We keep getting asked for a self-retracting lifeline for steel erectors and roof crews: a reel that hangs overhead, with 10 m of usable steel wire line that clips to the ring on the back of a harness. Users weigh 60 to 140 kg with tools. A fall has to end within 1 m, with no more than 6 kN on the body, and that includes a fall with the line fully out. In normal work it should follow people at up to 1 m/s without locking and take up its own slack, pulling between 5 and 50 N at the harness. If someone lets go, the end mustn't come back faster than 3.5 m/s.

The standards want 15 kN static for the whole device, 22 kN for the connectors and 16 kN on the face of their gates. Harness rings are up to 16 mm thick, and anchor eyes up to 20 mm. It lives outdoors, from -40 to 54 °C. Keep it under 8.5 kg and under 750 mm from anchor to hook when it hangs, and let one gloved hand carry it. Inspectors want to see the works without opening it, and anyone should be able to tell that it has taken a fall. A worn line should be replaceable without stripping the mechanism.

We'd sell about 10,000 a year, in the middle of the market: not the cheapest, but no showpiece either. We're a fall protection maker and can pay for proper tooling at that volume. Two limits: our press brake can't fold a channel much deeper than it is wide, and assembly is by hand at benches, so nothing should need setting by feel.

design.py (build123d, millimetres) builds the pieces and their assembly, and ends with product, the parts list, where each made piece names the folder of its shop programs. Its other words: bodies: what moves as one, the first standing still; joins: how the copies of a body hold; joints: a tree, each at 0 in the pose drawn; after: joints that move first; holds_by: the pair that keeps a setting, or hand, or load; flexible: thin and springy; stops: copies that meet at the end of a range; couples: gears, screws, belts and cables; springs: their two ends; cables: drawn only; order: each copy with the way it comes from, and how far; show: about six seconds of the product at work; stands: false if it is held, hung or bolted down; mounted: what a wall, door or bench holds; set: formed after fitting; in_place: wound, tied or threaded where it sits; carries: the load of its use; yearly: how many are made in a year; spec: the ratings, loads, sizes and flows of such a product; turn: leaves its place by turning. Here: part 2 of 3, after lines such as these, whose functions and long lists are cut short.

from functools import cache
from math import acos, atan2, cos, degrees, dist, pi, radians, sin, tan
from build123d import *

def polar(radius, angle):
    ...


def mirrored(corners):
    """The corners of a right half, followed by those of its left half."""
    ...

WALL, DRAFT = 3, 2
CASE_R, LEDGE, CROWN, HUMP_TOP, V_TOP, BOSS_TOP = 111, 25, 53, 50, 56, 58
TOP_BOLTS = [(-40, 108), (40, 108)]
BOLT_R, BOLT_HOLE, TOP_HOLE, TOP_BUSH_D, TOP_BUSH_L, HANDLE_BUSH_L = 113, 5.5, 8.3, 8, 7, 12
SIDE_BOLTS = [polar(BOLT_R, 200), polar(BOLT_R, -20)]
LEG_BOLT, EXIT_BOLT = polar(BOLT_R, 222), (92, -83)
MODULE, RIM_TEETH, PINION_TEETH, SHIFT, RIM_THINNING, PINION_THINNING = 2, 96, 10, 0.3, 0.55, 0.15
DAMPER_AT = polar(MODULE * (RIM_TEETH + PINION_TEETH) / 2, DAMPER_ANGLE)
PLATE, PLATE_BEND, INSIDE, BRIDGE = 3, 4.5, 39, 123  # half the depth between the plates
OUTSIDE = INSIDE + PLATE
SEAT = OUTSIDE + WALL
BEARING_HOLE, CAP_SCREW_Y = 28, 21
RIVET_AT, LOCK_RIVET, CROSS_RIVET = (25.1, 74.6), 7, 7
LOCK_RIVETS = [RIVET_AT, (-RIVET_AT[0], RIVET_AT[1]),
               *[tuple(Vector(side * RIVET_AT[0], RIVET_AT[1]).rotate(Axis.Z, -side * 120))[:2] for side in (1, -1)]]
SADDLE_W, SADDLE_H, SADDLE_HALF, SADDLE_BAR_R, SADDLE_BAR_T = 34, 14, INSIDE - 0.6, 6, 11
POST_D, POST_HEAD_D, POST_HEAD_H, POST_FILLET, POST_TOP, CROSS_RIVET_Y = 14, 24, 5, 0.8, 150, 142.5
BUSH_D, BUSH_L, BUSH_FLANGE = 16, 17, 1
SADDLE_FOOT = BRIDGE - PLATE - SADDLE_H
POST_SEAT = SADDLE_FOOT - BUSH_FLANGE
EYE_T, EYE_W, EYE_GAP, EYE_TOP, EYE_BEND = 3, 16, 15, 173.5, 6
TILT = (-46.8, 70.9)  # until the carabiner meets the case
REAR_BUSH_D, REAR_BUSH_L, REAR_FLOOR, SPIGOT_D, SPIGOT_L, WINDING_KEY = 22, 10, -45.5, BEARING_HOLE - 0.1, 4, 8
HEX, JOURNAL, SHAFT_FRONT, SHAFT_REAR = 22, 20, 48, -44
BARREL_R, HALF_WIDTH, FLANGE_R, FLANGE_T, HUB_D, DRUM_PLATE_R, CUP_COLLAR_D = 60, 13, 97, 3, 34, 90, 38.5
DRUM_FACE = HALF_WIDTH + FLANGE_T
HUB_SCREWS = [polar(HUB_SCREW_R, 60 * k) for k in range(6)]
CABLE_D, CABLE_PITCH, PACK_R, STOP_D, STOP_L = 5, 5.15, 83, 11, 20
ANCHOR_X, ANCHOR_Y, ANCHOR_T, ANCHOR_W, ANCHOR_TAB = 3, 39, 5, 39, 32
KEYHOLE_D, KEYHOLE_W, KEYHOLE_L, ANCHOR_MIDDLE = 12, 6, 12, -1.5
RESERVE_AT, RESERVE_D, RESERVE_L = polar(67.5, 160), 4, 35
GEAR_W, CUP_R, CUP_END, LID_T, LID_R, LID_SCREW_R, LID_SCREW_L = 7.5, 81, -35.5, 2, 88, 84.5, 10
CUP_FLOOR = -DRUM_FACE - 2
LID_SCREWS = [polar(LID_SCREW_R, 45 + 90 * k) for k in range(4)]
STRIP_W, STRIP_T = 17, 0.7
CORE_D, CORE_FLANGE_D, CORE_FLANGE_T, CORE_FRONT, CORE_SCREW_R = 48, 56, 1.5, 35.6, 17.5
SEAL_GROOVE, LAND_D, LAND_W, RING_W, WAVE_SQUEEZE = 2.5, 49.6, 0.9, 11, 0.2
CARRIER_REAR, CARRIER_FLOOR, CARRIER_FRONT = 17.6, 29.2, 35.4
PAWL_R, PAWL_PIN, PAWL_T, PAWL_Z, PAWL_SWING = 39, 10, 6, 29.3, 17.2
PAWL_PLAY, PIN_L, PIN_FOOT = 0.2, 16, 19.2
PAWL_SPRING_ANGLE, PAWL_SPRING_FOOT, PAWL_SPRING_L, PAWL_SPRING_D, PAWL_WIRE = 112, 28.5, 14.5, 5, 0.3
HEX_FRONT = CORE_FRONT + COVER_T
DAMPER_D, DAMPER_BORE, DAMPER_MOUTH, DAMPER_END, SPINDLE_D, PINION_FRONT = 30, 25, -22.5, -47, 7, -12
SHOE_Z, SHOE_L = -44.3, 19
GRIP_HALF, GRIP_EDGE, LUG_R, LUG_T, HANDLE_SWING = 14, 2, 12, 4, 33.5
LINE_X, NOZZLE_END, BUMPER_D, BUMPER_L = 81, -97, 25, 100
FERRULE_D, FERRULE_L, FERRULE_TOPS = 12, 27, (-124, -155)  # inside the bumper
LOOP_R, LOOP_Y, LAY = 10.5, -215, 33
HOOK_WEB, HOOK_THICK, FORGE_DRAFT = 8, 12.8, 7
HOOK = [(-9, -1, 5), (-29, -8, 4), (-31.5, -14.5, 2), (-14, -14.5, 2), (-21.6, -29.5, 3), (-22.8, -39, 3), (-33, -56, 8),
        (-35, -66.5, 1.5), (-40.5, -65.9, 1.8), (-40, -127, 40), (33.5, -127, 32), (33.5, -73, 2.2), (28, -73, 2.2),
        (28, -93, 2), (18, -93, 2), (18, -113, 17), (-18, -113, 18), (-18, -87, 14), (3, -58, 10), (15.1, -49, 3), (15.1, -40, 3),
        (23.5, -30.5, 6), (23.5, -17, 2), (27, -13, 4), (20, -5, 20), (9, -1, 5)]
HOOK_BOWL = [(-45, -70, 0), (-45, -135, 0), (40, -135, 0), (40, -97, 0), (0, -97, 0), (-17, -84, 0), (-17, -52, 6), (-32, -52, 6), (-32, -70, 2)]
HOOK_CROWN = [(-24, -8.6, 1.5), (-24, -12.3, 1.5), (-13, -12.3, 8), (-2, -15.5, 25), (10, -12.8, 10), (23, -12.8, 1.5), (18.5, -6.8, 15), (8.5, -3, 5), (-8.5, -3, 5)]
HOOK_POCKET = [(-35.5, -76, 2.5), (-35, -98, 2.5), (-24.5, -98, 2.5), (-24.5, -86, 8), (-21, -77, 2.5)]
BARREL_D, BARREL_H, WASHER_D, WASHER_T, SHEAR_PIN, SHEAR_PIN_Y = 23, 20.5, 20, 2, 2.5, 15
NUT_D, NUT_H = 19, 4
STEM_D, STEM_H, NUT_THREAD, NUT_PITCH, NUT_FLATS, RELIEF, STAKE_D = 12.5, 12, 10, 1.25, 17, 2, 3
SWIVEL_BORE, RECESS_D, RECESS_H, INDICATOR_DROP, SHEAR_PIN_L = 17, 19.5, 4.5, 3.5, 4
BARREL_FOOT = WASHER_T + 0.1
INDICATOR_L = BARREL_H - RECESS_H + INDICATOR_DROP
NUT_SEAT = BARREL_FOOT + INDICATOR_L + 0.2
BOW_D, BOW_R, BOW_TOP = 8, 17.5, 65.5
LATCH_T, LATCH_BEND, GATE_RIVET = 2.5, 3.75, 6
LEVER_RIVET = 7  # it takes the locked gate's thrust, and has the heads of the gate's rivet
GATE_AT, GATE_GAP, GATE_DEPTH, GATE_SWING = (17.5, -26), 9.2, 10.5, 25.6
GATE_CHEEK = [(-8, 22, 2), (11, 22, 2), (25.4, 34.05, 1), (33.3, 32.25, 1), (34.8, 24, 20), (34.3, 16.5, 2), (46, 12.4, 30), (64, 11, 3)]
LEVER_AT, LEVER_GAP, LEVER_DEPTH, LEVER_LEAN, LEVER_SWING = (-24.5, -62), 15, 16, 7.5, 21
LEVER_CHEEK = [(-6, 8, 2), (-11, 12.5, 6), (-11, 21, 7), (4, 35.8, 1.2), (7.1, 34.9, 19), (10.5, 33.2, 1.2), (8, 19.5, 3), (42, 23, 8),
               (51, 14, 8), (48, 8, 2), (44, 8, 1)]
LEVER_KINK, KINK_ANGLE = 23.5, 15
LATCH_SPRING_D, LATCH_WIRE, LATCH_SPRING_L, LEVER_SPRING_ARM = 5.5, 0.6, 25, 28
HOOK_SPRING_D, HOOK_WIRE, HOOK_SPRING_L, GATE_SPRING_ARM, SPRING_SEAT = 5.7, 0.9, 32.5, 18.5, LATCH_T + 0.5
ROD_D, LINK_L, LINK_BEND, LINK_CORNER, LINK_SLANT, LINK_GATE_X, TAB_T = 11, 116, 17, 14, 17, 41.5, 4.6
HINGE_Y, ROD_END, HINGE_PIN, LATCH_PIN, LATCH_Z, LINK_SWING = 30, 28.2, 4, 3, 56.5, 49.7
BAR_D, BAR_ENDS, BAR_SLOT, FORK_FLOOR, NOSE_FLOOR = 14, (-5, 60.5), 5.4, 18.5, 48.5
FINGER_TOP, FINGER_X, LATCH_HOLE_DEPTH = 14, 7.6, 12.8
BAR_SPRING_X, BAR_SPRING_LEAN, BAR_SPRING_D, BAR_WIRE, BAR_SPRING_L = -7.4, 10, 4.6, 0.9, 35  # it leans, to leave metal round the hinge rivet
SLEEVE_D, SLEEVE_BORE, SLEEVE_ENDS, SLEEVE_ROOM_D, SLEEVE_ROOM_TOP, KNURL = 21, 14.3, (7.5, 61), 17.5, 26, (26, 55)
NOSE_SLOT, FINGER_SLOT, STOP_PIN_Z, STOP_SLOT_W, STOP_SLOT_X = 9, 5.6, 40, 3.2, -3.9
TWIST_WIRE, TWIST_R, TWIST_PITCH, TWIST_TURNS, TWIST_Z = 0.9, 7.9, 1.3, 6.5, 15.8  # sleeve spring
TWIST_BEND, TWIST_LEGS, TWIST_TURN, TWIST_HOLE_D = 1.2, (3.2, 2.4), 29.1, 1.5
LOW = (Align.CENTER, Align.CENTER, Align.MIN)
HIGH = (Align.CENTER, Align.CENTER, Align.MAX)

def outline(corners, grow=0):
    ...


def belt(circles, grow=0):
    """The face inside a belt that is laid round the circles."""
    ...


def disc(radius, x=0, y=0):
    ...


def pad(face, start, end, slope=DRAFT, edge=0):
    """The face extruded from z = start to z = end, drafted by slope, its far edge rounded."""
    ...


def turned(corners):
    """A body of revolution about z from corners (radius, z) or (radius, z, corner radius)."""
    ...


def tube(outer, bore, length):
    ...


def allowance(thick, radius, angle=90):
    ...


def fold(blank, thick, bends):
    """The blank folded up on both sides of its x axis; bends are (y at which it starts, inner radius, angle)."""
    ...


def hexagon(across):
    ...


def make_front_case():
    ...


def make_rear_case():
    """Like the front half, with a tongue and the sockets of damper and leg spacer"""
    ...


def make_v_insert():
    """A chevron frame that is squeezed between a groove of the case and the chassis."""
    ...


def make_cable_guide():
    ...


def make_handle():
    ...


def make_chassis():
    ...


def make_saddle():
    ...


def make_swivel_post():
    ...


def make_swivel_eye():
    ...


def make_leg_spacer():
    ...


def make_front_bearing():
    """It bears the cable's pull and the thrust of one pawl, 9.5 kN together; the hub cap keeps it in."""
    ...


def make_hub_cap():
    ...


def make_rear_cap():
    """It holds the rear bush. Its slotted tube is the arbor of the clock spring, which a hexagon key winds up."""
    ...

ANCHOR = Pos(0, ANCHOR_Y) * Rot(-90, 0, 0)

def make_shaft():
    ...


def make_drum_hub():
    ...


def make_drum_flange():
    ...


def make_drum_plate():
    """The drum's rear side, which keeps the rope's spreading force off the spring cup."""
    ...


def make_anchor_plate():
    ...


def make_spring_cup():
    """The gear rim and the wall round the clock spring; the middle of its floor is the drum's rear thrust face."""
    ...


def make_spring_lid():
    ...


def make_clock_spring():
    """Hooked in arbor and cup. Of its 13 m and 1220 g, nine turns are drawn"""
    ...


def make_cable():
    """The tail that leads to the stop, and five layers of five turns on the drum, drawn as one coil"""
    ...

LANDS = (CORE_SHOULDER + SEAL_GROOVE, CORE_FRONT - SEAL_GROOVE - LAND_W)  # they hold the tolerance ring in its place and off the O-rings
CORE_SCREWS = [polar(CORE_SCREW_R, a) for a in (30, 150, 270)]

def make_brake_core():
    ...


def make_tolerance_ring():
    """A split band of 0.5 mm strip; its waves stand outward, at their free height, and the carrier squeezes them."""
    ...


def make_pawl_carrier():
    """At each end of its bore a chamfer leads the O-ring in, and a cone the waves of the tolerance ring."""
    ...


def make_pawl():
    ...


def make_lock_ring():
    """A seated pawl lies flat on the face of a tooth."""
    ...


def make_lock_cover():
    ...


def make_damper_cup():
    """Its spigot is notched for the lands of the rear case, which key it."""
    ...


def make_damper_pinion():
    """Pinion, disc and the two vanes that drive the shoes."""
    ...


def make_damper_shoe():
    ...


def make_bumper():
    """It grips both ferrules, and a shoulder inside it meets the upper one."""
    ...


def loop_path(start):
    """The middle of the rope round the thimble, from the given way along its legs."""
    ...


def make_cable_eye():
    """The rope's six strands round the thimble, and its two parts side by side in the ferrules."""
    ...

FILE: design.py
def make_thimble():
    path = loop_path(0.45)
    with BuildPart() as thimble:
        with BuildSketch(Plane(path @ 0, (0, 0, 1), path % 0)):
            Circle(CABLE_D / 2 + 0.9)
            Circle(CABLE_D / 2 + 0.02, mode=Mode.SUBTRACT)
            split(bisect_by=Plane.XZ, keep=Keep.BOTTOM)
        sweep(path=path)
    return thimble.part

def make_ferrule():
    with BuildPart() as ferrule:
        Cylinder(FERRULE_D / 2, FERRULE_L, align=HIGH)
        chamfer(ferrule.edges().filter_by(GeomType.CIRCLE), 0.5)
        with BuildSketch():
            SlotOverall(2 * CABLE_D + 0.1, CABLE_D)
        extrude(amount=-FERRULE_L, mode=Mode.SUBTRACT)
    return ferrule.part


# ---------------------------------------------------------------- snap hook

UPRIGHT = Rot(-90, 0, 0)  # stands a turned shape along y
GATE_PLACE = Plane((GATE_AT[0] + GATE_DEPTH, GATE_AT[1]), (0, -1, 0), (-1, 0, 0)).location
LEVER_PLACE = Pos(*LEVER_AT) * Rot(0, 0, -LEVER_LEAN) * Plane((-LEVER_DEPTH, 0), (0, 1, 0), (1, 0, 0)).location
HOOK_SPRING = GATE_PLACE * Pos(GATE_SPRING_ARM, 0, SPRING_SEAT)
LATCH_SPRING = LEVER_PLACE * Pos(LEVER_SPRING_ARM, 0, LATCH_T)
HOOK_RIVETS = [(GATE_AT, GATE_RIVET), (LEVER_AT, LEVER_RIVET)]
NUT_TOP = NUT_SEAT + NUT_H
STEM_TOP, STAKE_Y = NUT_TOP + 1.5, NUT_TOP - 1


def hook_forging(stem):
    """The forged hook under a stem whose corners are (radius, height)."""
    with BuildPart() as hook:
        add(pad(outline(HOOK), 0, HOOK_WEB / 2, FORGE_DRAFT, 1.2))
        top = Pos(0, 0, -HOOK_WEB / 2) * hook.faces().sort_by(Axis.Z)[-1]
        add(pad(top & outline(HOOK_BOWL), HOOK_WEB / 2, HOOK_THICK / 2, 40))
        add(pad(outline(HOOK_CROWN), HOOK_WEB / 2, HOOK_WEB / 2 + 1.5, 30))
        add(pad(outline(HOOK_POCKET), HOOK_THICK / 2, HOOK_THICK / 2 - 1.5, 30), mode=Mode.SUBTRACT)
        mirror(about=Plane.XY)
        add(UPRIGHT * turned([(0, -13), (2, -13), (10.8, -3.5, 2), *stem]))
    return hook.part


def make_hook_body():
    """Its stem is threaded M10 x 1.25 above a shoulder, and cross drilled for the nut's stakes."""
    r = NUT_THREAD / 2
    with BuildPart() as hook:
        add(hook_forging([(10.8, 0), (STEM_D / 2, 0), (STEM_D / 2, STEM_H), (r - 0.9, STEM_H), (r - 0.9, STEM_H + RELIEF), (r, STEM_H + RELIEF),
                          (r, STEM_TOP - 0.5), (r - 0.5, STEM_TOP), (0, STEM_TOP)]))
        for place, d in HOOK_RIVETS:
            with Locations(place):
                Cylinder(d / 2 + 0.05, 2 * HOOK_THICK, mode=Mode.SUBTRACT)
        with Locations((0, STAKE_Y)):
            Cylinder(STAKE_D / 2, STEM_D, mode=Mode.SUBTRACT)
        add(HOOK_SPRING * pad(disc(HOOK_SPRING_D / 2 + 0.15), 0, HOOK_SPRING_L, 0), mode=Mode.SUBTRACT)
        add(LATCH_SPRING * pad(disc(LATCH_SPRING_D / 2 + 0.15), 0, LATCH_SPRING_L, 0), mode=Mode.SUBTRACT)
    return hook.part


def swivel_nut_blank():
    r, bore = NUT_D / 2, NUT_THREAD / 2
    with BuildPart() as nut:
        add(UPRIGHT * turned([(bore, STEM_H), (STEM_D / 2, STEM_H), (STEM_D / 2, NUT_SEAT), (r, NUT_SEAT), (r, NUT_TOP), (bore, NUT_TOP)]))
        Box(NUT_FLATS, 2 * NUT_TOP, NUT_D + 1, mode=Mode.INTERSECT)
    return nut.part


def make_swivel_nut():
    """It turns on the indicator sleeve. It is screwed tight on the stem's shoulder by two flats, then staked into both ends of the cross hole."""
    bore = NUT_THREAD / 2
    with BuildPart() as nut:
        add(swivel_nut_blank())
        for side in (1, -1):
            add(pad(disc(STAKE_D / 2 - 0.02, 0, STAKE_Y) & Face.make_rect(NUT_D, 2 * NUT_TOP), side * (bore - 0.8), side * (bore + 0.2), 0))
            add(UPRIGHT * pad(disc(1.25, 0, side * (bore + 1.7)), NUT_TOP, NUT_TOP - 0.9, 0), mode=Mode.SUBTRACT)
    return nut.part


def make_indicator_sleeve():
    """Two soft pins hold it up in the eye. A fall shears them at 2 kN: the nut drops onto its seat, and this red sleeve shows under the barrel."""
    with BuildPart() as sleeve:
        add(UPRIGHT * Pos(0, 0, BARREL_FOOT) * tube(SWIVEL_BORE - 0.2, STEM_D + 0.2, INDICATOR_L))
        with Locations((0, SHEAR_PIN_Y)):
            Cylinder(SHEAR_PIN / 2, BARREL_D, mode=Mode.SUBTRACT)
    return sleeve.part


def hook_eye_forging():
    crown = BOW_TOP - BOW_D / 2 - BOW_R
    with BuildPart() as eye:
        with BuildLine() as bow:
            FilletPolyline((5, 6), (BOW_R, 19), (BOW_R, crown), radius=10)
            ThreePointArc((BOW_R, crown), (0, crown + BOW_R), (-BOW_R, crown))
            FilletPolyline((-BOW_R, crown), (-BOW_R, 19), (-5, 6), radius=10)
        with BuildSketch(Plane(bow.wire() @ 0, z_dir=bow.wire() % 0)):
            Circle(BOW_D / 2)
        sweep(path=bow.wire())
        for side in (1, -1):
            add(pad(outline(mirrored([(6, 8, 1), (BOW_R, 18, 1), (BOW_R, BARREL_FOOT + BARREL_H - 0.3, 1)])), 0, side * 2.8, FORGE_DRAFT))
        add(UPRIGHT * pad(disc(BARREL_D / 2), BARREL_FOOT, BARREL_FOOT + BARREL_H, 0))
    return eye.part


def make_hook_eye():
    with BuildPart() as eye:
        add(hook_eye_forging())
        Cylinder(SWIVEL_BORE / 2, 3 * BARREL_H, rotation=(90, 0, 0), mode=Mode.SUBTRACT)
        with Locations((0, BARREL_FOOT + BARREL_H)):
            Cylinder(RECESS_D / 2, 2 * RECESS_H, rotation=(90, 0, 0), mode=Mode.SUBTRACT)
        with Locations((0, SHEAR_PIN_Y)):
            Cylinder(SHEAR_PIN / 2, 2 * BARREL_D, mode=Mode.SUBTRACT)
    return eye.part


def latch_bends(gap):
    return [(gap / 2 - LATCH_BEND, LATCH_BEND, 90)]


def latch_blank(cheek, gap):
    """The flat of a channel whose two cheeks have the given corners."""
    shift = gap / 2 - LATCH_BEND + allowance(LATCH_T, LATCH_BEND) - LATCH_BEND - LATCH_T
    return Rot(0, 0, -90) * outline(mirrored([(depth + shift, along, r) for along, depth, r in cheek]))


def latch(cheek, gap, bends, pivot, rivet_d):
    with BuildPart() as channel:
        add(fold(latch_blank(cheek, gap), LATCH_T, bends))
        with Locations((0, 0, pivot)):
            Cylinder(rivet_d / 2 + 0.05, 2 * gap, rotation=(90, 0, 0), mode=Mode.SUBTRACT)
    return channel.part


GATE_BENDS = latch_bends(GATE_GAP)
LEVER_BENDS = latch_bends(LEVER_GAP) + [(LEVER_GAP / 2 + allowance(LATCH_T, LATCH_BEND) + LEVER_KINK - 2 * LATCH_BEND - LATCH_T, LATCH_BEND, KINK_ANGLE)]


def make_hook_gate():
    return latch(GATE_CHEEK, GATE_GAP, GATE_BENDS, GATE_DEPTH, GATE_RIVET)


def make_lock_lever():
    """The tips of its arms turn in, so that they stand in the way of the gate's arms; they are rounded about its rivet."""
    return latch(LEVER_CHEEK, LEVER_GAP, LEVER_BENDS, LEVER_DEPTH, LEVER_RIVET)


# ---------------------------------------------------------------- carabiner

BAR_SPRING = Pos(BAR_SPRING_X, 0, 0) * Rot(0, BAR_SPRING_LEAN, 0)

def carabiner_forging():
    """While the gate is open, the tongue's tip stands in the sleeve's lower slot and keeps it from turning back."""
    rise = lambda x: ROD_D / 2 + LINK_BEND - LINK_BEND / cos(radians(LINK_SLANT)) + x * tan(radians(LINK_SLANT))
    lower = [(LINK_GATE_X, ROD_END), (LINK_GATE_X, rise(LINK_GATE_X)), (-LINK_BEND, rise(-LINK_BEND))]
    half, drop = polar(BAR_SPRING_D / 2 + 0.15, BAR_SPRING_LEAN)
    seat = [(BAR_SPRING_X + half, -drop, 0.4), (BAR_SPRING_X - half, drop, 0.6)]
    back = seat[0][0] + (FINGER_TOP + drop) * tan(radians(BAR_SPRING_LEAN))
    tongue = [(seat[1][0], -13, 1), (6, -8, 2), (FINGER_X, FINGER_TOP, 1.2), (back, FINGER_TOP, 1.2), *seat]
    nose = [(-6, NOSE_FLOOR + 1.5, 3), (6, NOSE_FLOOR + 1.5, 2), (6, BAR_ENDS[1], 1), (-6, BAR_ENDS[1], 1)]
    flats = [(-13, 6, 0), (-10, TAB_T / 2, 0), (BAR_ENDS[1] + 2, TAB_T / 2, 0), (BAR_ENDS[1] + 5, 6, 0)]
    with BuildPart() as link:
        with BuildLine() as path:
            FilletPolyline(*lower, *[(x, LINK_L - y) for x, y in reversed(lower)], radius=[LINK_CORNER, LINK_BEND, LINK_BEND, LINK_CORNER])
        with BuildSketch(Plane(path.wire() @ 0, z_dir=path.wire() % 0)):
            Circle(ROD_D / 2)
        sweep(path=path.wire())
        with Locations((LINK_GATE_X, HINGE_Y)):
            for side in (1, -1):
                add(Plane.YZ * pad(outline([(y, side * z, r) for y, z, r in flats]), -20, 10, 0), mode=Mode.SUBTRACT)
                for tab in (tongue, nose):
                    add(pad(outline(tab), 0, side * TAB_T / 2, FORGE_DRAFT))
    return link.part


def make_carabiner_body():
    with BuildPart() as link:
        add(carabiner_forging())
        with Locations((LINK_GATE_X, HINGE_Y)):
            Cylinder(HINGE_PIN / 2 + 0.1, ROD_D, mode=Mode.SUBTRACT)
        with Locations((LINK_GATE_X, HINGE_Y + LATCH_Z)):
            add(pad(belt([(-10, 0, 2), (LATCH_PIN / 2 - 2, 0, 2)]), -ROD_D, ROD_D, 0), mode=Mode.SUBTRACT)
    return link.part


def make_carabiner_gate():
    """Along z from its hinge pin; x points out of the carabiner."""
    with BuildPart() as gate:
        with Locations((0, 0, BAR_ENDS[0])):
            Cylinder(BAR_D / 2, BAR_ENDS[1] - BAR_ENDS[0], align=LOW)
        chamfer(gate.edges().filter_by(GeomType.CIRCLE), 0.8)
        with BuildSketch(Plane.YZ):
            with Locations((0, FORK_FLOOR - 15), (0, NOSE_FLOOR + 15)):
                SlotCenterToCenter(30, BAR_SLOT, rotation=90)
        extrude(amount=BAR_D, both=True, mode=Mode.SUBTRACT)
        Cylinder(HINGE_PIN / 2 + 0.05, 2 * BAR_D, rotation=(90, 0, 0), mode=Mode.SUBTRACT)
        with Locations((0, BAR_D / 2, LATCH_Z)):
            Cylinder(LATCH_PIN / 2 - 0.01, LATCH_HOLE_DEPTH, rotation=(90, 0, 0), align=LOW, mode=Mode.SUBTRACT)
        with Locations(BAR_SPRING):
            Cylinder(BAR_SPRING_D / 2 + 0.15, BAR_SPRING_L, align=LOW, mode=Mode.SUBTRACT)
        with Locations(STOP_PIN_PLACE):
            Cylinder(LATCH_PIN / 2 - 0.01, BAR_D, align=LOW, mode=Mode.SUBTRACT)
    return gate.part


STOP_PIN_PLACE = Pos(0, 0, STOP_PIN_Z) * Rot(0, 0, 225) * Rot(0, 90, 0) * Pos(0, 0, 0.2)
TWIST_START = Pos(0, 0, TWIST_Z) * Rot(0, 0, TWIST_TURN)
TWIST_END = TWIST_START * Rot(0, 0, 360 * TWIST_TURNS) * Pos(0, TWIST_BEND + 0.1, TWIST_TURNS * TWIST_PITCH)
TWIST_HOLE = TWIST_END * Pos(0, (TWIST_HOLE_D - TWIST_WIRE) / 2)


def make_carabiner_sleeve():
    """Locked: its slots lie a quarter turn from the way that nose and tongue take. The tongue's narrow slot keeps the wide one in line with the nose."""
    r, bore, room, (low, high) = SLEEVE_D / 2, SLEEVE_BORE / 2, SLEEVE_ROOM_D / 2, SLEEVE_ENDS
    with BuildPart() as sleeve:
        add(turned([(room, low), (r - 0.5, low), (r, low + 0.5), (r, high - 0.5), (r - 0.5, high), (bore, high), (bore, SLEEVE_ROOM_TOP), (room, SLEEVE_ROOM_TOP)]))
        with Locations((0, -r, NOSE_FLOOR - 0.5)):
            Box(NOSE_SLOT, 2 * r, 20, align=LOW, mode=Mode.SUBTRACT)
        with Locations((0, -r, FINGER_TOP + 0.5)):
            Box(FINGER_SLOT, 2 * r, 20, align=HIGH, mode=Mode.SUBTRACT)
        with Locations((STOP_SLOT_X - r, 0, STOP_PIN_Z)):
            Box(2 * r, 3 * r, STOP_SLOT_W, mode=Mode.SUBTRACT)
        with Locations(TWIST_HOLE * Rot(0, 90, 0)):
            Cylinder(TWIST_HOLE_D / 2, 2 * r, align=LOW, mode=Mode.SUBTRACT)
    return sleeve.part


def make_sleeve_spring():
    """A torsion spring: one leg lies in the gate's fork, the other in a hole of the sleeve."""
    high, r = TWIST_TURNS * TWIST_PITCH, TWIST_WIRE / 2
    with BuildPart() as spring:
        with BuildLine(Plane.XY) as wire:
            coil = Helix(TWIST_PITCH, high, TWIST_R)
        with BuildSketch(Plane(coil @ 0, z_dir=coil % 0)):
            Circle(r)
        sweep(path=coil, is_frenet=True)
        for end, way, leg in ((0, -1, TWIST_LEGS[0]), (1, 1, TWIST_LEGS[1])):
            along, out = (coil % end) * way, Vector((coil @ end).X, (coil @ end).Y).normalized() * way
            with BuildLine() as path:
                FilletPolyline(coil @ end, coil @ end + along * (TWIST_BEND + 0.1), coil @ end + along * (TWIST_BEND + 0.1) + out * leg, radius=TWIST_BEND)
            with BuildSketch(Plane(coil @ end, z_dir=along)):
                Circle(r)
            sweep(path=path.wire())
    return spring.part


def make_latch_spring():
    return tube(LATCH_SPRING_D, LATCH_SPRING_D - 2 * LATCH_WIRE, LATCH_SPRING_L)


def make_hook_spring():
    return tube(HOOK_SPRING_D, HOOK_SPRING_D - 2 * HOOK_WIRE, HOOK_SPRING_L)


def make_gate_spring():
    return tube(BAR_SPRING_D, BAR_SPRING_D - 2 * BAR_WIRE, BAR_SPRING_L)


def make_pawl_spring():
    return tube(PAWL_SPRING_D, PAWL_SPRING_D - 2 * PAWL_WIRE, PAWL_SPRING_L)


# ---------------------------------------------------------------- standard parts

def socket_screw(corners, key, top, depth):
    with BuildPart() as screw:
        add(turned(corners))
        add(pad(hexagon(key), top, top - depth, 0), mode=Mode.SUBTRACT)
    return screw.part


def button_screw(d, length):
    r, high, key = {3: (2.85, 1.65, 2), 5: (4.75, 2.75, 3), 6: (5.25, 3.3, 4)}[d]
    return socket_screw([(0, -length), (d / 2, -length), (d / 2, 0), (r, 0), (r, 0.15 * high), (0.78 * r, 0.76 * high, 0.6 * d), (0.62 * key, high), (0, high)],
                        key, high, 0.4 * d)


def flat_screw(d, length, head):
    return socket_screw([(0, -length), (d / 2, -length), (d / 2, d / 2 - head / 2), (head / 2, 0), (0, 0)], d / 2 + 0.5, 0, d / 2 - 0.3)


def pan_screw():
    return turned([(0, -9.5), (0.3, -9.5), (1.45, -7.2), (1.45, 0), (2.75, 0), (2.75, 2.4, 1), (0, 2.4)])


def threaded_insert():
    return turned([(2.5, -10), (3, -10), (3, 0), (2.5, 0)])


def flanged_bush():
    bore, r = POST_D / 2 + 0.06, BUSH_D / 2 + 0.03
    return turned([(bore, 0, 1), (11, 0), (11, BUSH_FLANGE), (r, BUSH_FLANGE), (r, BUSH_L - 0.5), (r - 0.3, BUSH_L), (bore, BUSH_L)])


def rear_bush():
    bore, r = JOURNAL / 2 + 0.02, REAR_BUSH_D / 2 + 0.03
    return turned([(bore, 0), (r - 0.3, 0), (r, 0.5), (r, REAR_BUSH_L), (bore + 0.3, REAR_BUSH_L), (bore, REAR_BUSH_L - 0.3)])


def hole_plug():
    r, barb = KEYHOLE_D / 2 - 0.1, -ANCHOR_T - 0.2
    with BuildPart() as plug:
        add(turned([(r - 1, -9), (r - 0.4, -9), (r + 0.45, barb), (r, barb), (r, 0), (r + 1, 0), (r + 1, 1.5, 0.5), (0, 1.5), (0, 0), (r - 1, 0)]))
        for angle in (45, -45):
            Box(2 * KEYHOLE_D, 3, 9, rotation=(0, 0, angle), align=HIGH, mode=Mode.SUBTRACT)
    return plug.part


def lock_nut():
    with BuildPart() as nut:
        add(pad(hexagon(8), 0, 4.7, 0))
        add(pad(disc(3.75), 4.7, 6.2, 20))
        Cylinder(2.5, 20, mode=Mode.SUBTRACT)
    return nut.part


def rivet(d, grip, head_size=None):
    r, high = 0.875 * (head_size or d), 0.6 * (head_size or d)
    with BuildPart() as part:
        with BuildSketch(Plane.XZ):
            with BuildLine():
                EllipticalCenterArc((0, 0), r, high, start_angle=0, arc_size=90)
                Polyline((0, high), (0, -grip / 2), (d / 2, -grip / 2), (d / 2, 0), (r, 0))
            make_face()
        revolve()
        mirror(about=Plane.XY.offset(-grip / 2))
    return part.part


def dowel(d, length):
    return turned([(0, 0), (0.4 * d, 0), (d / 2, d / 10), (d / 2, length - d / 10), (0.4 * d, length), (0, length)])


# ---------------------------------------------------------------- places

HOOK_Y = LOOP_Y - LOOP_R + CABLE_D / 2 + 0.92 + BOW_D - BOW_TOP
CENTRE = Pos(0, 0, -HOOK_Y - min(y for _, y, _ in HOOK))
REEL = CENTRE * Plane.XZ.location
BACK = Rot(0, 180, 0)
DAMPER = REEL * Pos(*DAMPER_AT)
PAWLS = [REEL * Rot(0, 0, angle) for angle in (0, 180)]
PAWL_SPRING = Rot(0, 0, PAWL_SPRING_ANGLE) * Pos(PAWL_SPRING_FOOT, 0, PAWL_Z + PAWL_T / 2) * Rot(0, 90, 0)
LINE = CENTRE * Pos(LINE_X, 0, 0)
LOOP = LINE * Pos(0, 0, LOOP_Y) * Plane.YZ.location
SNAP = LINE * Pos(0, 0, HOOK_Y) * Plane.XZ.location
LINK = CENTRE * Plane((0, 0, EYE_TOP - EYE_T - 14.3), (0, -1, 0), (-1, 0, 0)).location
BAR = LINK * Pos(LINK_GATE_X, HINGE_Y) * UPRIGHT
ACROSS = Rot(90, 0, 0)


def at(place, x=0, y=0, z=0):
    return [round(v, 3) for v in (place * Pos(x, y, z)).position]


if __name__ == "__main__":
    insert, pawl, shoe, hub_screw = make_v_insert(), make_pawl(), make_damper_shoe(), flat_screw(4, 12, 8.96)
    lid_screw = flat_screw(3, LID_SCREW_L, 5.6)
    assembly = Compound(children=[
        CENTRE * Pos(0, 0, BRIDGE) * Rot(180, 0, 0) * make_chassis(),  # Chassis-1
        REEL * make_front_case(),  # Front case-1
        REEL * make_rear_case(),  # Rear case-1
        *[REEL * side * Rot(0, 0, 120 * k) * Pos(0, 0, OUTSIDE) * insert for side in (Pos(), BACK) for k in range(3)],  # V insert
        REEL * make_handle(),  # Handle-1
        *[REEL * Pos(*TOP_BOLTS[1]) * side * Pos(0, 0, SADDLE_HALF) * tube(TOP_BUSH_D, 6.2, HANDLE_BUSH_L) for side in (Pos(), BACK)],  # Handle bush
        *[REEL * Pos(*TOP_BOLTS[0]) * side * Pos(0, 0, SADDLE_HALF) * tube(TOP_BUSH_D, 6.2, TOP_BUSH_L) for side in (Pos(), BACK)],  # Top bush
        REEL * make_cable_guide(),  # Cable guide-1
        REEL * Pos(*LEG_BOLT, WALL - LEDGE) * make_leg_spacer(),  # Leg spacer-1
        *[REEL * Pos(*EXIT_BOLT) * side * Pos(0, 0, OUTSIDE) * threaded_insert() for side in (Pos(), BACK)],  # Guide insert
        *[REEL * Pos(*EXIT_BOLT) * side * Pos(0, 0, SEAT) * button_screw(5, 16) for side in (Pos(), BACK)],  # Case screw
        *[REEL * Pos(*TOP_BOLTS[0]) * side * Pos(0, 0, SADDLE_HALF + TOP_BUSH_L) * button_screw(6, 16) for side in (Pos(), BACK)],  # Top screw
        *[REEL * Pos(*TOP_BOLTS[1]) * side * Pos(0, 0, SADDLE_HALF + HANDLE_BUSH_L) * button_screw(6, 20) for side in (Pos(), BACK)],  # Handle screw
        *[REEL * Pos(*bolt, LEDGE) * button_screw(5, 60) for bolt in SIDE_BOLTS],  # Case bolt
        REEL * Pos(*LEG_BOLT, SEAT) * button_screw(5, 80),  # Leg bolt-1
        *[REEL * Pos(*bolt, -seat) * BACK * lock_nut() for bolt, seat in zip([*SIDE_BOLTS, LEG_BOLT], (LEDGE + WALL, LEDGE, LEDGE + WALL))],  # Lock nut
        CENTRE * Pos(0, 0, SADDLE_FOOT) * make_saddle(),  # Saddle-1
        CENTRE * Pos(0, 0, POST_SEAT) * flanged_bush(),  # Swivel bush-1
        CENTRE * Pos(0, 0, POST_SEAT) * make_swivel_post(),  # Swivel post-1
        CENTRE * Pos(0, 0, EYE_TOP) * Rot(180, 0, 90) * make_swivel_eye(),  # Swivel eye-1
        CENTRE * Pos(EYE_GAP / 2 + EYE_T, 0, CROSS_RIVET_Y) * Rot(0, 90, 0) * rivet(CROSS_RIVET, EYE_GAP + 2 * EYE_T),  # Cross rivet-1
        REEL * make_lock_ring(),  # Lock ring-1
        *[REEL * Pos(*place, OUTSIDE) * rivet(LOCK_RIVET, OUTSIDE - PAWL_Z) for place in LOCK_RIVETS],  # Lock rivet
        REEL * make_front_bearing(),  # Front bearing-1
        REEL * make_hub_cap(),  # Hub cap-1
        REEL * make_rear_cap(),  # Rear cap-1
        REEL * Pos(0, 0, CUP_END - REAR_BUSH_L) * rear_bush(),  # Rear bush-1
        *[REEL * Pos(0, side * CAP_SCREW_Y, -SEAT) * BACK * button_screw(3, 6) for side in (1, -1)],  # Cap screw
        REEL * make_shaft(),  # Shaft-1
        REEL * make_drum_hub(),  # Drum hub-1
        REEL * make_drum_flange(),  # Drum flange-1
        REEL * make_drum_plate(),  # Drum plate-1
        REEL * make_spring_cup(),  # Spring cup-1
        *[REEL * side * Pos(*place, DRUM_FACE) * hub_screw for side in (Pos(), BACK) for place in HUB_SCREWS],  # Hub screw, patch lock
        *[REEL * Pos(*place, -HALF_WIDTH) * lid_screw for place in LID_SCREWS],  # Cup screw
        REEL * Pos(0, 0, (CUP_END + CUP_FLOOR - STRIP_W) / 2) * make_clock_spring(),  # Clock spring-1
        REEL * make_spring_lid(),  # Spring lid-1
        *[REEL * Pos(*place, CUP_END - LID_T) * BACK * lid_screw for place in LID_SCREWS],  # Lid screw
        REEL * ANCHOR * make_anchor_plate(),  # Anchor plate-1
        REEL * ANCHOR * Pos(ANCHOR_X - KEYHOLE_L, 0, ANCHOR_T) * hole_plug(),  # Keyhole plug-1
        REEL * make_cable(),  # Cable-1
        REEL * ANCHOR * Pos(ANCHOR_X, 0, -STOP_L) * tube(STOP_D, CABLE_D, STOP_L),  # Cable stop-1
        REEL * Pos(*RESERVE_AT, 0.5 - DRUM_FACE) * dowel(RESERVE_D, RESERVE_L),  # Reserve pin-1
        REEL * make_brake_core(),  # Brake core-1
        REEL * Pos(0, 0, LANDS[0] + LAND_W + 0.1) * make_tolerance_ring(),  # Tolerance ring-1
        *[REEL * Pos(0, 0, z) * Torus(CORE_D / 2 + 1, 1) for z in (CARRIER_REAR + 1.3, CARRIER_FRONT - 1.2)],  # O-ring
        REEL * make_pawl_carrier(),  # Pawl carrier-1
        *[side * Pos(0, PAWL_R, PIN_FOOT) * dowel(PAWL_PIN, PIN_L) for side in PAWLS],  # Pawl pin
        *[side * Pos(0, PAWL_R, PAWL_Z) * pawl for side in PAWLS],  # Pawl
        *[side * PAWL_SPRING * make_pawl_spring() for side in PAWLS],  # Pawl spring
        REEL * make_lock_cover(),  # Lock cover-1
        *[REEL * Pos(*place, HEX_FRONT) * flat_screw(3, 10, 6.72) for place in CORE_SCREWS],  # Cover screw
        DAMPER * make_damper_cup(),  # Damper cup-1
        DAMPER * make_damper_pinion(),  # Damper pinion-1
        *[DAMPER * Rot(0, 0, angle) * Pos(0, 0, SHOE_Z) * shoe for angle in (0, 180)],  # Damper shoe
        DAMPER * Pos(0, 0, PINION_FRONT + 0.3) * tube(9, 3.2, 0.8),  # Damper washer-1
        DAMPER * Pos(0, 0, PINION_FRONT + 1.1) * pan_screw(),  # Damper screw-1
        LINE * Pos(0, 0, NOZZLE_END) * make_bumper(),  # Bumper-1
        *[LINE * Pos(0, 0, top) * Rot(0, 0, 90) * make_ferrule() for top in FERRULE_TOPS],  # Ferrule
        LOOP * make_cable_eye(),  # Cable eye-1
        LOOP * make_thimble(),  # Thimble-1
        SNAP * make_hook_eye(),  # Hook eye-1
        SNAP * make_hook_body(),  # Hook body-1

        SNAP * UPRIGHT * tube(WASHER_D, 13, WASHER_T),  # Swivel washer-1
        SNAP * make_swivel_nut(),  # Swivel nut-1
        SNAP * make_indicator_sleeve(),  # Indicator sleeve-1
        *[SNAP * side * Pos(0, SHEAR_PIN_Y, STEM_D / 2 + 0.3) * dowel(SHEAR_PIN, SHEAR_PIN_L) for side in (Pos(), BACK)],  # Shear pin
        SNAP * GATE_PLACE * make_hook_gate(),  # Hook gate-1
        SNAP * LEVER_PLACE * make_lock_lever(),  # Lock lever-1
        SNAP * Pos(*GATE_AT, GATE_GAP / 2 + LATCH_T) * rivet(GATE_RIVET, GATE_GAP + 2 * LATCH_T),  # Gate rivet-1
        SNAP * Pos(*LEVER_AT, LEVER_GAP / 2 + LATCH_T) * rivet(LEVER_RIVET, LEVER_GAP + 2 * LATCH_T, GATE_RIVET),  # Lever rivet-1
        SNAP * HOOK_SPRING * make_hook_spring(),  # Hook spring-1
        SNAP * LATCH_SPRING * make_latch_spring(),  # Latch spring-1
        LINK * make_carabiner_body(),  # Carabiner body-1
        BAR * make_carabiner_gate(),  # Carabiner gate-1
        BAR * make_carabiner_sleeve(),  # Carabiner sleeve-1
        BAR * Pos(0, -BAR_D / 2, 0) * ACROSS * rivet(HINGE_PIN, BAR_D),  # Hinge rivet-1
        BAR * Pos(0, 6.7, LATCH_Z) * ACROSS * dowel(LATCH_PIN, 12),  # Latch pin-1
        BAR * STOP_PIN_PLACE * dowel(LATCH_PIN, 10),  # Stop pin-1
        BAR * BAR_SPRING * make_gate_spring(),  # Gate spring-1
        BAR * TWIST_START * make_sleeve_spring(),  # Sleeve spring-1
    ])


def made(name, material, finish):
    return {name: {"folder": name.lower().replace(" ", "_"), "material": material, "finish": finish}}


def stainless(name):
    return {"bought": name, "material": "stainless steel 304", "finish": "stainless steel"}


def hardened(name):
    return {"bought": name, "material": "stainless steel 420", "finish": "stainless steel"}


def copies(name, *numbers):
    return [f"{name}-{n}" for n in numbers]


def put(names, way=None, travel=0):
    return {"put": names if isinstance(names, list) else [names], **({"from": way, "travel": travel} if way else {})}


FRONT, REAR, UP, DOWN, RIGHT, LEFT = [0, -1, 0], [0, 1, 0], [0, 0, 1], [0, 0, -1], [1, 0, 0], [-1, 0, 0]
STEEL, BLACK, GREEN, GOLD, ZINC = "stainless steel", "black plastic", "#12803c plastic", "brass", "zinc steel"
HUB_SCREW = "Hub screw, patch lock"
FRONT_SCREWS = ["Case screw-1", "Top screw-1", "Handle screw-1", *copies("Case bolt", 1, 2), "Leg bolt-1"]
REAR_SCREWS = ["Case screw-2", "Top screw-2", "Handle screw-2"]
PAY_OUT = radians(PACK_R - CABLE_D / 2)  # mm of cable a degree, on the outer layer

product = {
    "name": "Self-retracting lifeline, 10 m steel cable",
    "yearly": 10000,
    "pieces": {
        **made("Front case", "PC", "clear"), **made("Rear case", "PC", "clear"),
        **made("V insert", "TPU", GREEN), **made("Handle", "PA6-GF30", "#2c2c33 plastic"),
        **made("Cable guide", "PA6", GREEN), **made("Leg spacer", "stainless steel 304", STEEL),
        **made("Chassis", "stainless steel 420", STEEL),
        **made("Saddle", "stainless steel 420", STEEL), **made("Swivel post", "stainless steel 420", STEEL),
        **made("Swivel eye", "stainless steel 420", STEEL), **made("Lock ring", "stainless steel 420", STEEL),
        **made("Front bearing", "phosphor bronze", "bronze"), **made("Hub cap", "PC-ABS", BLACK), **made("Rear cap", "aluminium A380", "black paint"),
        **made("Shaft", "stainless steel 420", STEEL), **made("Drum hub", "aluminium A380", "aluminium"),
        **made("Drum flange", "aluminium 6061-T6", "black paint"), **made("Spring cup", "PC-ABS", BLACK), **made("Spring lid", "PC-ABS", GREEN),
        **made("Drum plate", "aluminium 6061-T6", "black paint"), **made("Anchor plate", "stainless steel 420", STEEL),
        **made("Brake core", "brass CW617N", "bronze"),
        **made("Pawl carrier", "stainless steel 420", STEEL), **made("Pawl", "stainless steel 420", STEEL),
        **made("Pawl spring", "stainless steel 304", STEEL), **made("Lock cover", "PC-ABS", "#14182a plastic"),
        **made("Damper cup", "PA6-GF30", GREEN), **made("Damper pinion", "acetal (POM)", BLACK),
        **made("Damper shoe", "sintered bronze", "bronze"), **made("Bumper", "rubber EPDM", "black rubber"),
        **made("Hook body", "alloy steel 42CrMo4", ZINC), **made("Indicator sleeve", "aluminium 6061-T6", "red paint"),
        "Swivel nut": {"folder": "swivel_nut", "material": "steel C45", "finish": ZINC, "set": True},
        # The hook's locked gate is rated 16 kN on its face
        **made("Hook eye", "alloy steel 42CrMo4", ZINC), **made("Hook gate", "steel C45", ZINC), **made("Lock lever", "steel C45", ZINC),
        **made("Hook spring", "stainless steel 304", STEEL), **made("Latch spring", "stainless steel 304", STEEL),
        **made("Carabiner body", "alloy steel 42CrMo4", GOLD),
        **made("Carabiner gate", "alloy steel 42CrMo4", GOLD), **made("Carabiner sleeve", "alloy steel 42CrMo4", GOLD),
        **made("Gate spring", "stainless steel 304", STEEL),
        "Sleeve spring": {"folder": "sleeve_spring", "material": "stainless spring steel 301", "finish": STEEL, "flexible": True},
        "Clock spring": {"bought": "power spring, strip 17 x 0.7 x 13000, greased, 30 turns, 2.5 N m, 1.2 N m at 3.5 turns",
                         "material": "stainless spring steel 301", "finish": STEEL, "flexible": True},
        "Tolerance ring": {"bought": "tolerance ring 48 x 50 x 11, slips at 270 N m", "material": "stainless spring steel 301",
                           "finish": STEEL, "flexible": True},
        "Cable": {"bought": "wire rope 5 mm 7x19, galvanised, 17.7 kN, 11.7 m", "material": "steel", "finish": ZINC, "grams": 1080},
        # Cable and cable eye are the two ends of one rope
        "Cable eye": {"bought": "end of the wire rope 5 mm 7x19", "material": "steel", "finish": ZINC},
        "Cable stop": stainless("swaged steel button 11 x 20 for 5 mm rope"), "Thimble": stainless("thimble for 5 mm rope"),
        "Keyhole plug": {"bought": "locking plug for a 12 mm hole", "material": "PA6", "finish": BLACK},
        "Reserve pin": {"bought": "grooved pin ISO 8745 4 x 35", "material": "aluminium 6061-T6", "finish": "black anodised aluminium"},
        "Ferrule": {"bought": "ferrule EN 13411-3 size 6, pressed to 12 x 27", "material": "aluminium", "finish": "aluminium"},
        "O-ring": {"bought": "ORING 48x2", "material": "rubber NBR"},
        # Like the hub's, all screws in metal threads that have no lock nut carry a locking patch
        "Case screw": stainless("ISO7380 M5x16"), "Top screw": stainless("ISO7380 M6x16"), "Handle screw": stainless("ISO7380 M6x20"),
        "Guide insert": {"bought": "INSERT M5x10"},
        "Case bolt": stainless("ISO7380 M5x60"),
        "Leg bolt": {**stainless("button head socket screw M5 x 80"), "threads": [{"male": True, "d": 5, "pitch": 0.8, "from": [0, 0, -55], "to": [0, 0, -80]}]},
        "Lock nut": stainless("ISO7040 M5"), "Cap screw": stainless("ISO7380 M3x6"),
        HUB_SCREW: stainless("ISO10642 M4x12"), "Cover screw": stainless("ISO10642 M3x10"), "Damper screw": stainless("TAPPING 2.9x9.5"),
        **{name: {**stainless("countersunk thread-forming screw 3x10"),
                  "threads": [{"male": True, "d": 3, "pitch": -1.3, "from": [0, 0, -1.5], "to": [0, 0, -LID_SCREW_L]}]} for name in ("Lid screw", "Cup screw")},
        "Handle bush": stainless("spacer 8 x 6.2 x 12"), "Top bush": stainless("spacer 8 x 6.2 x 7"), "Damper washer": stainless("washer ISO 7093 M3"),
        "Rear bush": {"bought": "plain bearing 20 x 22 x 10", "material": "phosphor bronze", "finish": "bronze"},
        "Swivel bush": {"bought": "flanged plain bearing 14 x 16 x 17", "material": "phosphor bronze", "finish": "bronze"},
        "Swivel washer": stainless("washer ISO 7092 M12"),
        # Rivets are drawn as set; all but the lock rivets are pivots, spun over so as to leave play
        "Cross rivet": stainless("RIVET 7x21"), "Lock rivet": stainless("RIVET 7x12.7"),
        "Gate rivet": {"bought": "RIVET 6x14.2", "material": "bolt steel 23MnB4", "finish": ZINC},
        "Lever rivet": {"bought": "RIVET 7x20", "material": "bolt steel 23MnB4", "finish": ZINC},
        "Hinge rivet": stainless("RIVET 4x14"), "Pawl pin": hardened("hardened dowel ISO 8734 10 x 16"), "Latch pin": hardened("hardened dowel ISO 8734 3 x 12"),
        "Stop pin": stainless("grooved pin ISO 8740 3 x 10"),
        "Shear pin": {"bought": "knurled shear pin 2.5 x 4", "material": "aluminium 6061-T6", "finish": "aluminium"},
    },
    "stands": False,
    "mounted": ["Carabiner body-1"],
    "bodies": {
        # The swivel eye swings loosely on the carabiner, as the hook eye does in the thimble
        "anchor": ["Carabiner body-1", "Swivel eye-1", "Cross rivet-1"],
        "carabiner gate": ["Carabiner gate-1", "Hinge rivet-1", "Latch pin-1", "Stop pin-1", "Gate spring-1", "Sleeve spring-1"],
        "sleeve": ["Carabiner sleeve-1"],
        "post": ["Swivel post-1"],
        "reel": ["Chassis-1", "Front case-1", "Rear case-1", *copies("V insert", 1, 2, 3, 4, 5, 6), *copies("Handle bush", 1, 2),
                 *copies("Top bush", 1, 2), "Cable guide-1", "Leg spacer-1", *copies("Guide insert", 1, 2), *FRONT_SCREWS, *REAR_SCREWS,
                 *copies("Lock nut", 1, 2, 3), "Saddle-1", "Swivel bush-1", "Lock ring-1", *copies("Lock rivet", 1, 2, 3, 4),
                 "Front bearing-1", "Hub cap-1", "Rear cap-1", "Rear bush-1", *copies("Cap screw", 1, 2), "Damper cup-1", "Damper washer-1", "Damper screw-1"],
        "handle": ["Handle-1"],
        "drum": ["Shaft-1", "Drum hub-1", "Drum flange-1", "Drum plate-1", "Spring cup-1", *copies(HUB_SCREW, *range(1, 13)), "Clock spring-1",
                 *copies("Cup screw", 1, 2, 3, 4), "Anchor plate-1", "Keyhole plug-1", "Reserve pin-1",
                 "Spring lid-1", *copies("Lid screw", 1, 2, 3, 4), "Cable-1", "Cable stop-1", "Brake core-1", *copies("O-ring", 1, 2),
                 "Lock cover-1", *copies("Cover screw", 1, 2, 3)],
        "carrier": ["Pawl carrier-1", "Tolerance ring-1", *copies("Pawl pin", 1, 2), *copies("Pawl spring", 1, 2)],
        "pawl 1": ["Pawl-1"], "pawl 2": ["Pawl-2"],
        "damper": ["Damper pinion-1", *copies("Damper shoe", 1, 2)],  # the shoes lie loose between its vanes, and fly out against the cup
        "line end": ["Bumper-1", *copies("Ferrule", 1, 2), "Cable eye-1", "Thimble-1", "Hook eye-1", "Indicator sleeve-1", *copies("Shear pin", 1, 2)],
        "hook": ["Hook body-1", "Swivel washer-1", "Swivel nut-1", "Hook spring-1", "Latch spring-1"],
        "hook gate": ["Hook gate-1", "Gate rivet-1"], "lock lever": ["Lock lever-1", "Lever rivet-1"],
    },
    "joins": [
        ["Swivel eye-1", "Carabiner body-1", "linked"],
        *[[pin, "Carabiner gate-1", "press"] for pin in ("Latch pin-1", "Stop pin-1")],
        *[[f"V insert-{n}", "Front case-1" if n < 4 else "Rear case-1", "press"] for n in range(1, 7)],
        ["Swivel bush-1", "Saddle-1", "press"], ["Front bearing-1", "Chassis-1", "press"], ["Rear bush-1", "Rear cap-1", "press"],
        ["Hub cap-1", "Front bearing-1", "press"],  # the fit only centres it, and the front case keeps it on
        *[[insert, "Cable guide-1", "press"] for insert in copies("Guide insert", 1, 2)],  # knurled, and melted in
        ["Cable-1", "Drum hub-1", "linked"], ["Cable stop-1", "Cable-1", "crimp"], ["Keyhole plug-1", "Anchor plate-1", "snap"],
        ["Reserve pin-1", "Drum flange-1", "press"], ["Tolerance ring-1", "Pawl carrier-1", "press"],
        *[[ferrule, "Cable eye-1", "crimp"] for ferrule in copies("Ferrule", 1, 2)],
        *[["Bumper-1", ferrule, "press"] for ferrule in copies("Ferrule", 1, 2)],
        ["Thimble-1", "Cable eye-1", "linked"], ["Hook eye-1", "Thimble-1", "linked"],
        ["Swivel nut-1", "Hook body-1", "stake"], *[[pin, "Hook eye-1", "press"] for pin in copies("Shear pin", 1, 2)],
    ],
    "joints": [
        {"name": "sleeve", "type": "hinge", "on": "carabiner gate", "moves": "sleeve", "at": at(BAR), "axis": UP, "range": [0, 90]},
        {"name": "carabiner gate", "type": "hinge", "on": "anchor", "moves": "carabiner gate", "at": at(BAR), "axis": LEFT,
         "range": [0, LINK_SWING], "after": {"sleeve": 90}},
        {"name": "tilt", "type": "hinge", "on": "anchor", "moves": "post", "at": at(REEL, 0, CROSS_RIVET_Y), "axis": RIGHT,
         "range": list(TILT), "holds_by": "load", "after": {"drum": 180}},
        {"name": "swivel", "type": "hinge", "on": "post", "moves": "reel", "at": at(REEL, 0, BRIDGE), "axis": UP},
        {"name": "handle", "type": "hinge", "on": "reel", "moves": "handle", "at": at(REEL, *TOP_BOLTS[1]), "axis": FRONT,
         "range": [0, HANDLE_SWING], "holds_by": "hand"},
        # The drum turns 22 times from the bumper to the reserve pin at 10 m, and 25.3 times to the rope's end; its spring has 26 turns in hand
        {"name": "drum", "type": "hinge", "on": "reel", "moves": "drum", "at": at(REEL), "axis": REAR},
        {"name": "slip", "type": "hinge", "on": "drum", "moves": "carrier", "at": at(REEL, 0, 0, 26), "axis": FRONT,
         "holds_by": ["Tolerance ring-1", "Brake core-1"]},
        *[{"name": f"pawl {k + 1}", "type": "hinge", "on": "carrier", "moves": f"pawl {k + 1}", "at": at(side, 0, PAWL_R, PAWL_Z + PAWL_T / 2),
           "axis": FRONT, "range": [0, PAWL_SWING]} for k, side in enumerate(PAWLS)],
        {"name": "damper", "type": "hinge", "on": "reel", "moves": "damper", "at": at(DAMPER, 0, 0, -20), "axis": REAR},
        {"name": "line", "type": "cord", "on": "reel", "moves": "line end", "at": at(LINE, 0, 0, NOZZLE_END + 6), "range": [0, 10000]},
        {"name": "hook swivel", "type": "hinge", "on": "line end", "moves": "hook", "at": at(SNAP, 0, 10), "axis": UP},
        {"name": "lever", "type": "hinge", "on": "hook", "moves": "lock lever", "at": at(SNAP, *LEVER_AT), "axis": REAR, "range": [0, LEVER_SWING]},
        {"name": "hook gate", "type": "hinge", "on": "hook", "moves": "hook gate", "at": at(SNAP, *GATE_AT), "axis": REAR,
         "range": [0, GATE_SWING], "after": {"lever": LEVER_SWING}},
    ],
    "stops": [
        *[{"joint": "sleeve", "at": end, "between": ["Carabiner sleeve-1", "Stop pin-1"]} for end in (0, 90)],
        {"joint": "carabiner gate", "at": 0, "between": ["Latch pin-1", "Carabiner body-1"]},
        {"joint": "carabiner gate", "at": LINK_SWING, "between": ["Carabiner sleeve-1", "Carabiner body-1"]},
        *[{"joint": "tilt", "at": end, "between": ["Carabiner body-1", case]} for end, case in zip(TILT, ("Front case-1", "Rear case-1"))],
        *[{"joint": "handle", "at": end, "between": ["Handle-1", "Front case-1"]} for end in (0, HANDLE_SWING)],
        *[{"joint": f"pawl {n}", "at": 0, "between": [f"Pawl-{n}", "Pawl carrier-1"]} for n in (1, 2)],
        *[{"joint": f"pawl {n}", "at": PAWL_SWING, "between": [f"Pawl-{n}", "Lock ring-1"]} for n in (1, 2)],
        {"joint": "line", "at": 0, "between": ["Bumper-1", "Cable guide-1"]},
        *[{"joint": "lever", "at": end, "between": ["Lock lever-1", "Hook body-1"]} for end in (0, LEVER_SWING)],
        *[{"joint": "hook gate", "at": end, "between": ["Hook gate-1", "Hook body-1"]} for end in (0, GATE_SWING)],
    ],
    "couples": [
        {"follows": "damper", "drive": "drum", "ratio": -RIM_TEETH / PINION_TEETH, "between": ["Damper pinion-1", "Spring cup-1"]},
        {"follows": "line", "drive": "drum", "ratio": PAY_OUT, "drum": "Cable-1"},  # a quarter less on the inner layer
    ],
    "springs": [
        {"copy": "Clock spring-1", "from": ["reel", at(REEL, 0, BEARING_HOLE / 2 - 2, -25)], "to": ["drum", at(REEL, 0, CUP_R + 2, -25)]},
        *[{"copy": f"Pawl spring-{k + 1}", "from": ["carrier", at(side * PAWL_SPRING)], "to": [f"pawl {k + 1}", at(side * PAWL_SPRING, z=PAWL_SPRING_L)]}
          for k, side in enumerate(PAWLS)],
        {"copy": "Hook spring-1", "from": ["hook gate", at(SNAP * HOOK_SPRING)], "to": ["hook", at(SNAP * HOOK_SPRING, z=HOOK_SPRING_L)]},
        {"copy": "Latch spring-1", "from": ["lock lever", at(SNAP * LATCH_SPRING)], "to": ["hook", at(SNAP * LATCH_SPRING, z=LATCH_SPRING_L)]},
        {"copy": "Gate spring-1", "from": ["anchor", at(BAR * BAR_SPRING)], "to": ["carabiner gate", at(BAR * BAR_SPRING, z=BAR_SPRING_L)]},
        {"copy": "Sleeve spring-1", "from": ["carabiner gate", at(BAR * TWIST_START, TWIST_R - TWIST_LEGS[0], -TWIST_BEND - 0.1)],
         "to": ["sleeve", at(BAR * TWIST_END, TWIST_R + TWIST_LEGS[1])]},
    ],
    "cables": [{"d": CABLE_D, "finish": ZINC, "through": [
        ["reel", at(REEL, PACK_R - CABLE_D / 2), DOWN], ["reel", at(LINE, 0, 0, NOZZLE_END + 6), DOWN],
        ["line end", at(LINE, 0, 0, FERRULE_TOPS[0] + 1), DOWN]]}],
    "order": [
        {"group": "saddle", "steps": [put("Saddle-1"), put("Swivel bush-1", DOWN, 25)]},  # pressed in on the bench, over a hollow anvil
        put("Chassis-1"), put("@saddle", DOWN, 260), put("Swivel post-1", DOWN, 260),
        put("Lock ring-1", DOWN, 200), put(copies("Lock rivet", 1, 2, 3, 4), FRONT, 20),
        {"group": "brake", "steps": [
            put("Brake core-1"), put("O-ring-1", FRONT, 25), put("Tolerance ring-1", FRONT, 25),
            put("Pawl carrier-1", FRONT, 25),  # pressed on; a brake that slips more than 15% off its torque gets another ring
            put("O-ring-2", FRONT, 10), put(copies("Pawl pin", 1, 2), FRONT, 20),
            put("Pawl spring-1", [cos(radians(PAWL_SPRING_ANGLE)), 0, sin(radians(PAWL_SPRING_ANGLE))], 30),
            put("Pawl spring-2", [-cos(radians(PAWL_SPRING_ANGLE)), 0, -sin(radians(PAWL_SPRING_ANGLE))], 30),
            put(copies("Pawl", 1, 2), FRONT, 10), put("Lock cover-1", FRONT, 10), put(copies("Cover screw", 1, 2, 3), FRONT, 15)]},
        {"put": ["@brake"], "path": [[0, 14, 0], [0, 0, -160]]},
        {"group": "drum", "steps": [
            put("Drum hub-1"), put("Drum plate-1", REAR, 10), put(copies(HUB_SCREW, *range(7, 13)), REAR, 30),
            put("Spring cup-1", REAR, 10), put(copies("Cup screw", 1, 2, 3, 4), FRONT, 15), put("Anchor plate-1", FRONT, 35),
            put("Drum flange-1", FRONT, 10), put(copies(HUB_SCREW, *range(1, 7)), FRONT, 15),
            # Stop, plug and reserve pin are reached from outside the drum, so that the rope is changed with the drum pinned in its chassis
            {"put": ["Cable stop-1"], "path": [[-KEYHOLE_L, 0, 0], [0, 0, 85]]}, put("Keyhole plug-1", UP, 65),
            {"put": ["Cable-1"], "in_place": "wound"},  # its stop is swaged on before it goes through the keyhole
            put("Reserve pin-1", FRONT, 40),  # it is driven in over the first three turns, before the rest is wound
            put("Clock spring-1", REAR, 25), put("Spring lid-1", REAR, 10), put(copies("Lid screw", 1, 2, 3, 4), REAR, 15)]},
        put("@drum", DOWN, 210), put("Shaft-1", FRONT, 100), put("Front bearing-1", FRONT, 20), put("Hub cap-1", FRONT, 20),
        {"group": "cap", "steps": [put("Rear cap-1"), put("Rear bush-1", FRONT, 30)]},
        put("@cap", REAR, 35),  # with the drum pinned, a key winds it 3.5 turns, the spring's preload, and holds it while it is screwed down
        put(copies("Cap screw", 1, 2), REAR, 15),
        {"group": "guide", "steps": [put("Cable guide-1"), put("Guide insert-1", FRONT, 15), put("Guide insert-2", REAR, 15)]},
        put("@guide", DOWN, 40),
        {"group": "hook", "steps": [
            put("Hook eye-1"), put("Indicator sleeve-1", DOWN, 25), put("Shear pin-1", FRONT, 10), put("Shear pin-2", REAR, 10),
            put("Swivel washer-1", DOWN, 10), put("Hook body-1", DOWN, 35), put("Swivel nut-1", UP, 18),
            put("Hook spring-1", RIGHT, 40), put("Latch spring-1", [-cos(radians(LEVER_LEAN)), 0, sin(radians(LEVER_LEAN))], 40),
            {"put": ["Hook gate-1"], "turn": {"at": at(SNAP, *GATE_AT), "axis": REAR, "angle": 24}, "path": [[19, 0, 0], [6, 0, 17], [45, 0, 0]]},
            put("Gate rivet-1", FRONT, 25), {"put": ["Lock lever-1"], "path": [[-2.5, 0, 1], [0, 0, 15], [-35, 0, 0]]}, put("Lever rivet-1", FRONT, 25),
            {"put": ["Thimble-1"], "in_place": "opened"}, {"put": ["Cable eye-1"], "in_place": "threaded"},
            put("Ferrule-2", UP, 90), put("Ferrule-1", UP, 60), put("Bumper-1", UP, 110)]},
        # The rope is first led through guide, bumper and ferrules, and then swaged round the thimble
        put("@hook", DOWN, 30),  # the drum's pin is then drawn, and the bumper holds the preload
        {"group": "rear", "steps": [put("Rear case-1"), put(copies("V insert", 4, 5, 6), FRONT, 60), put("Leg spacer-1", FRONT, 30)]},
        put("@rear", REAR, 90),
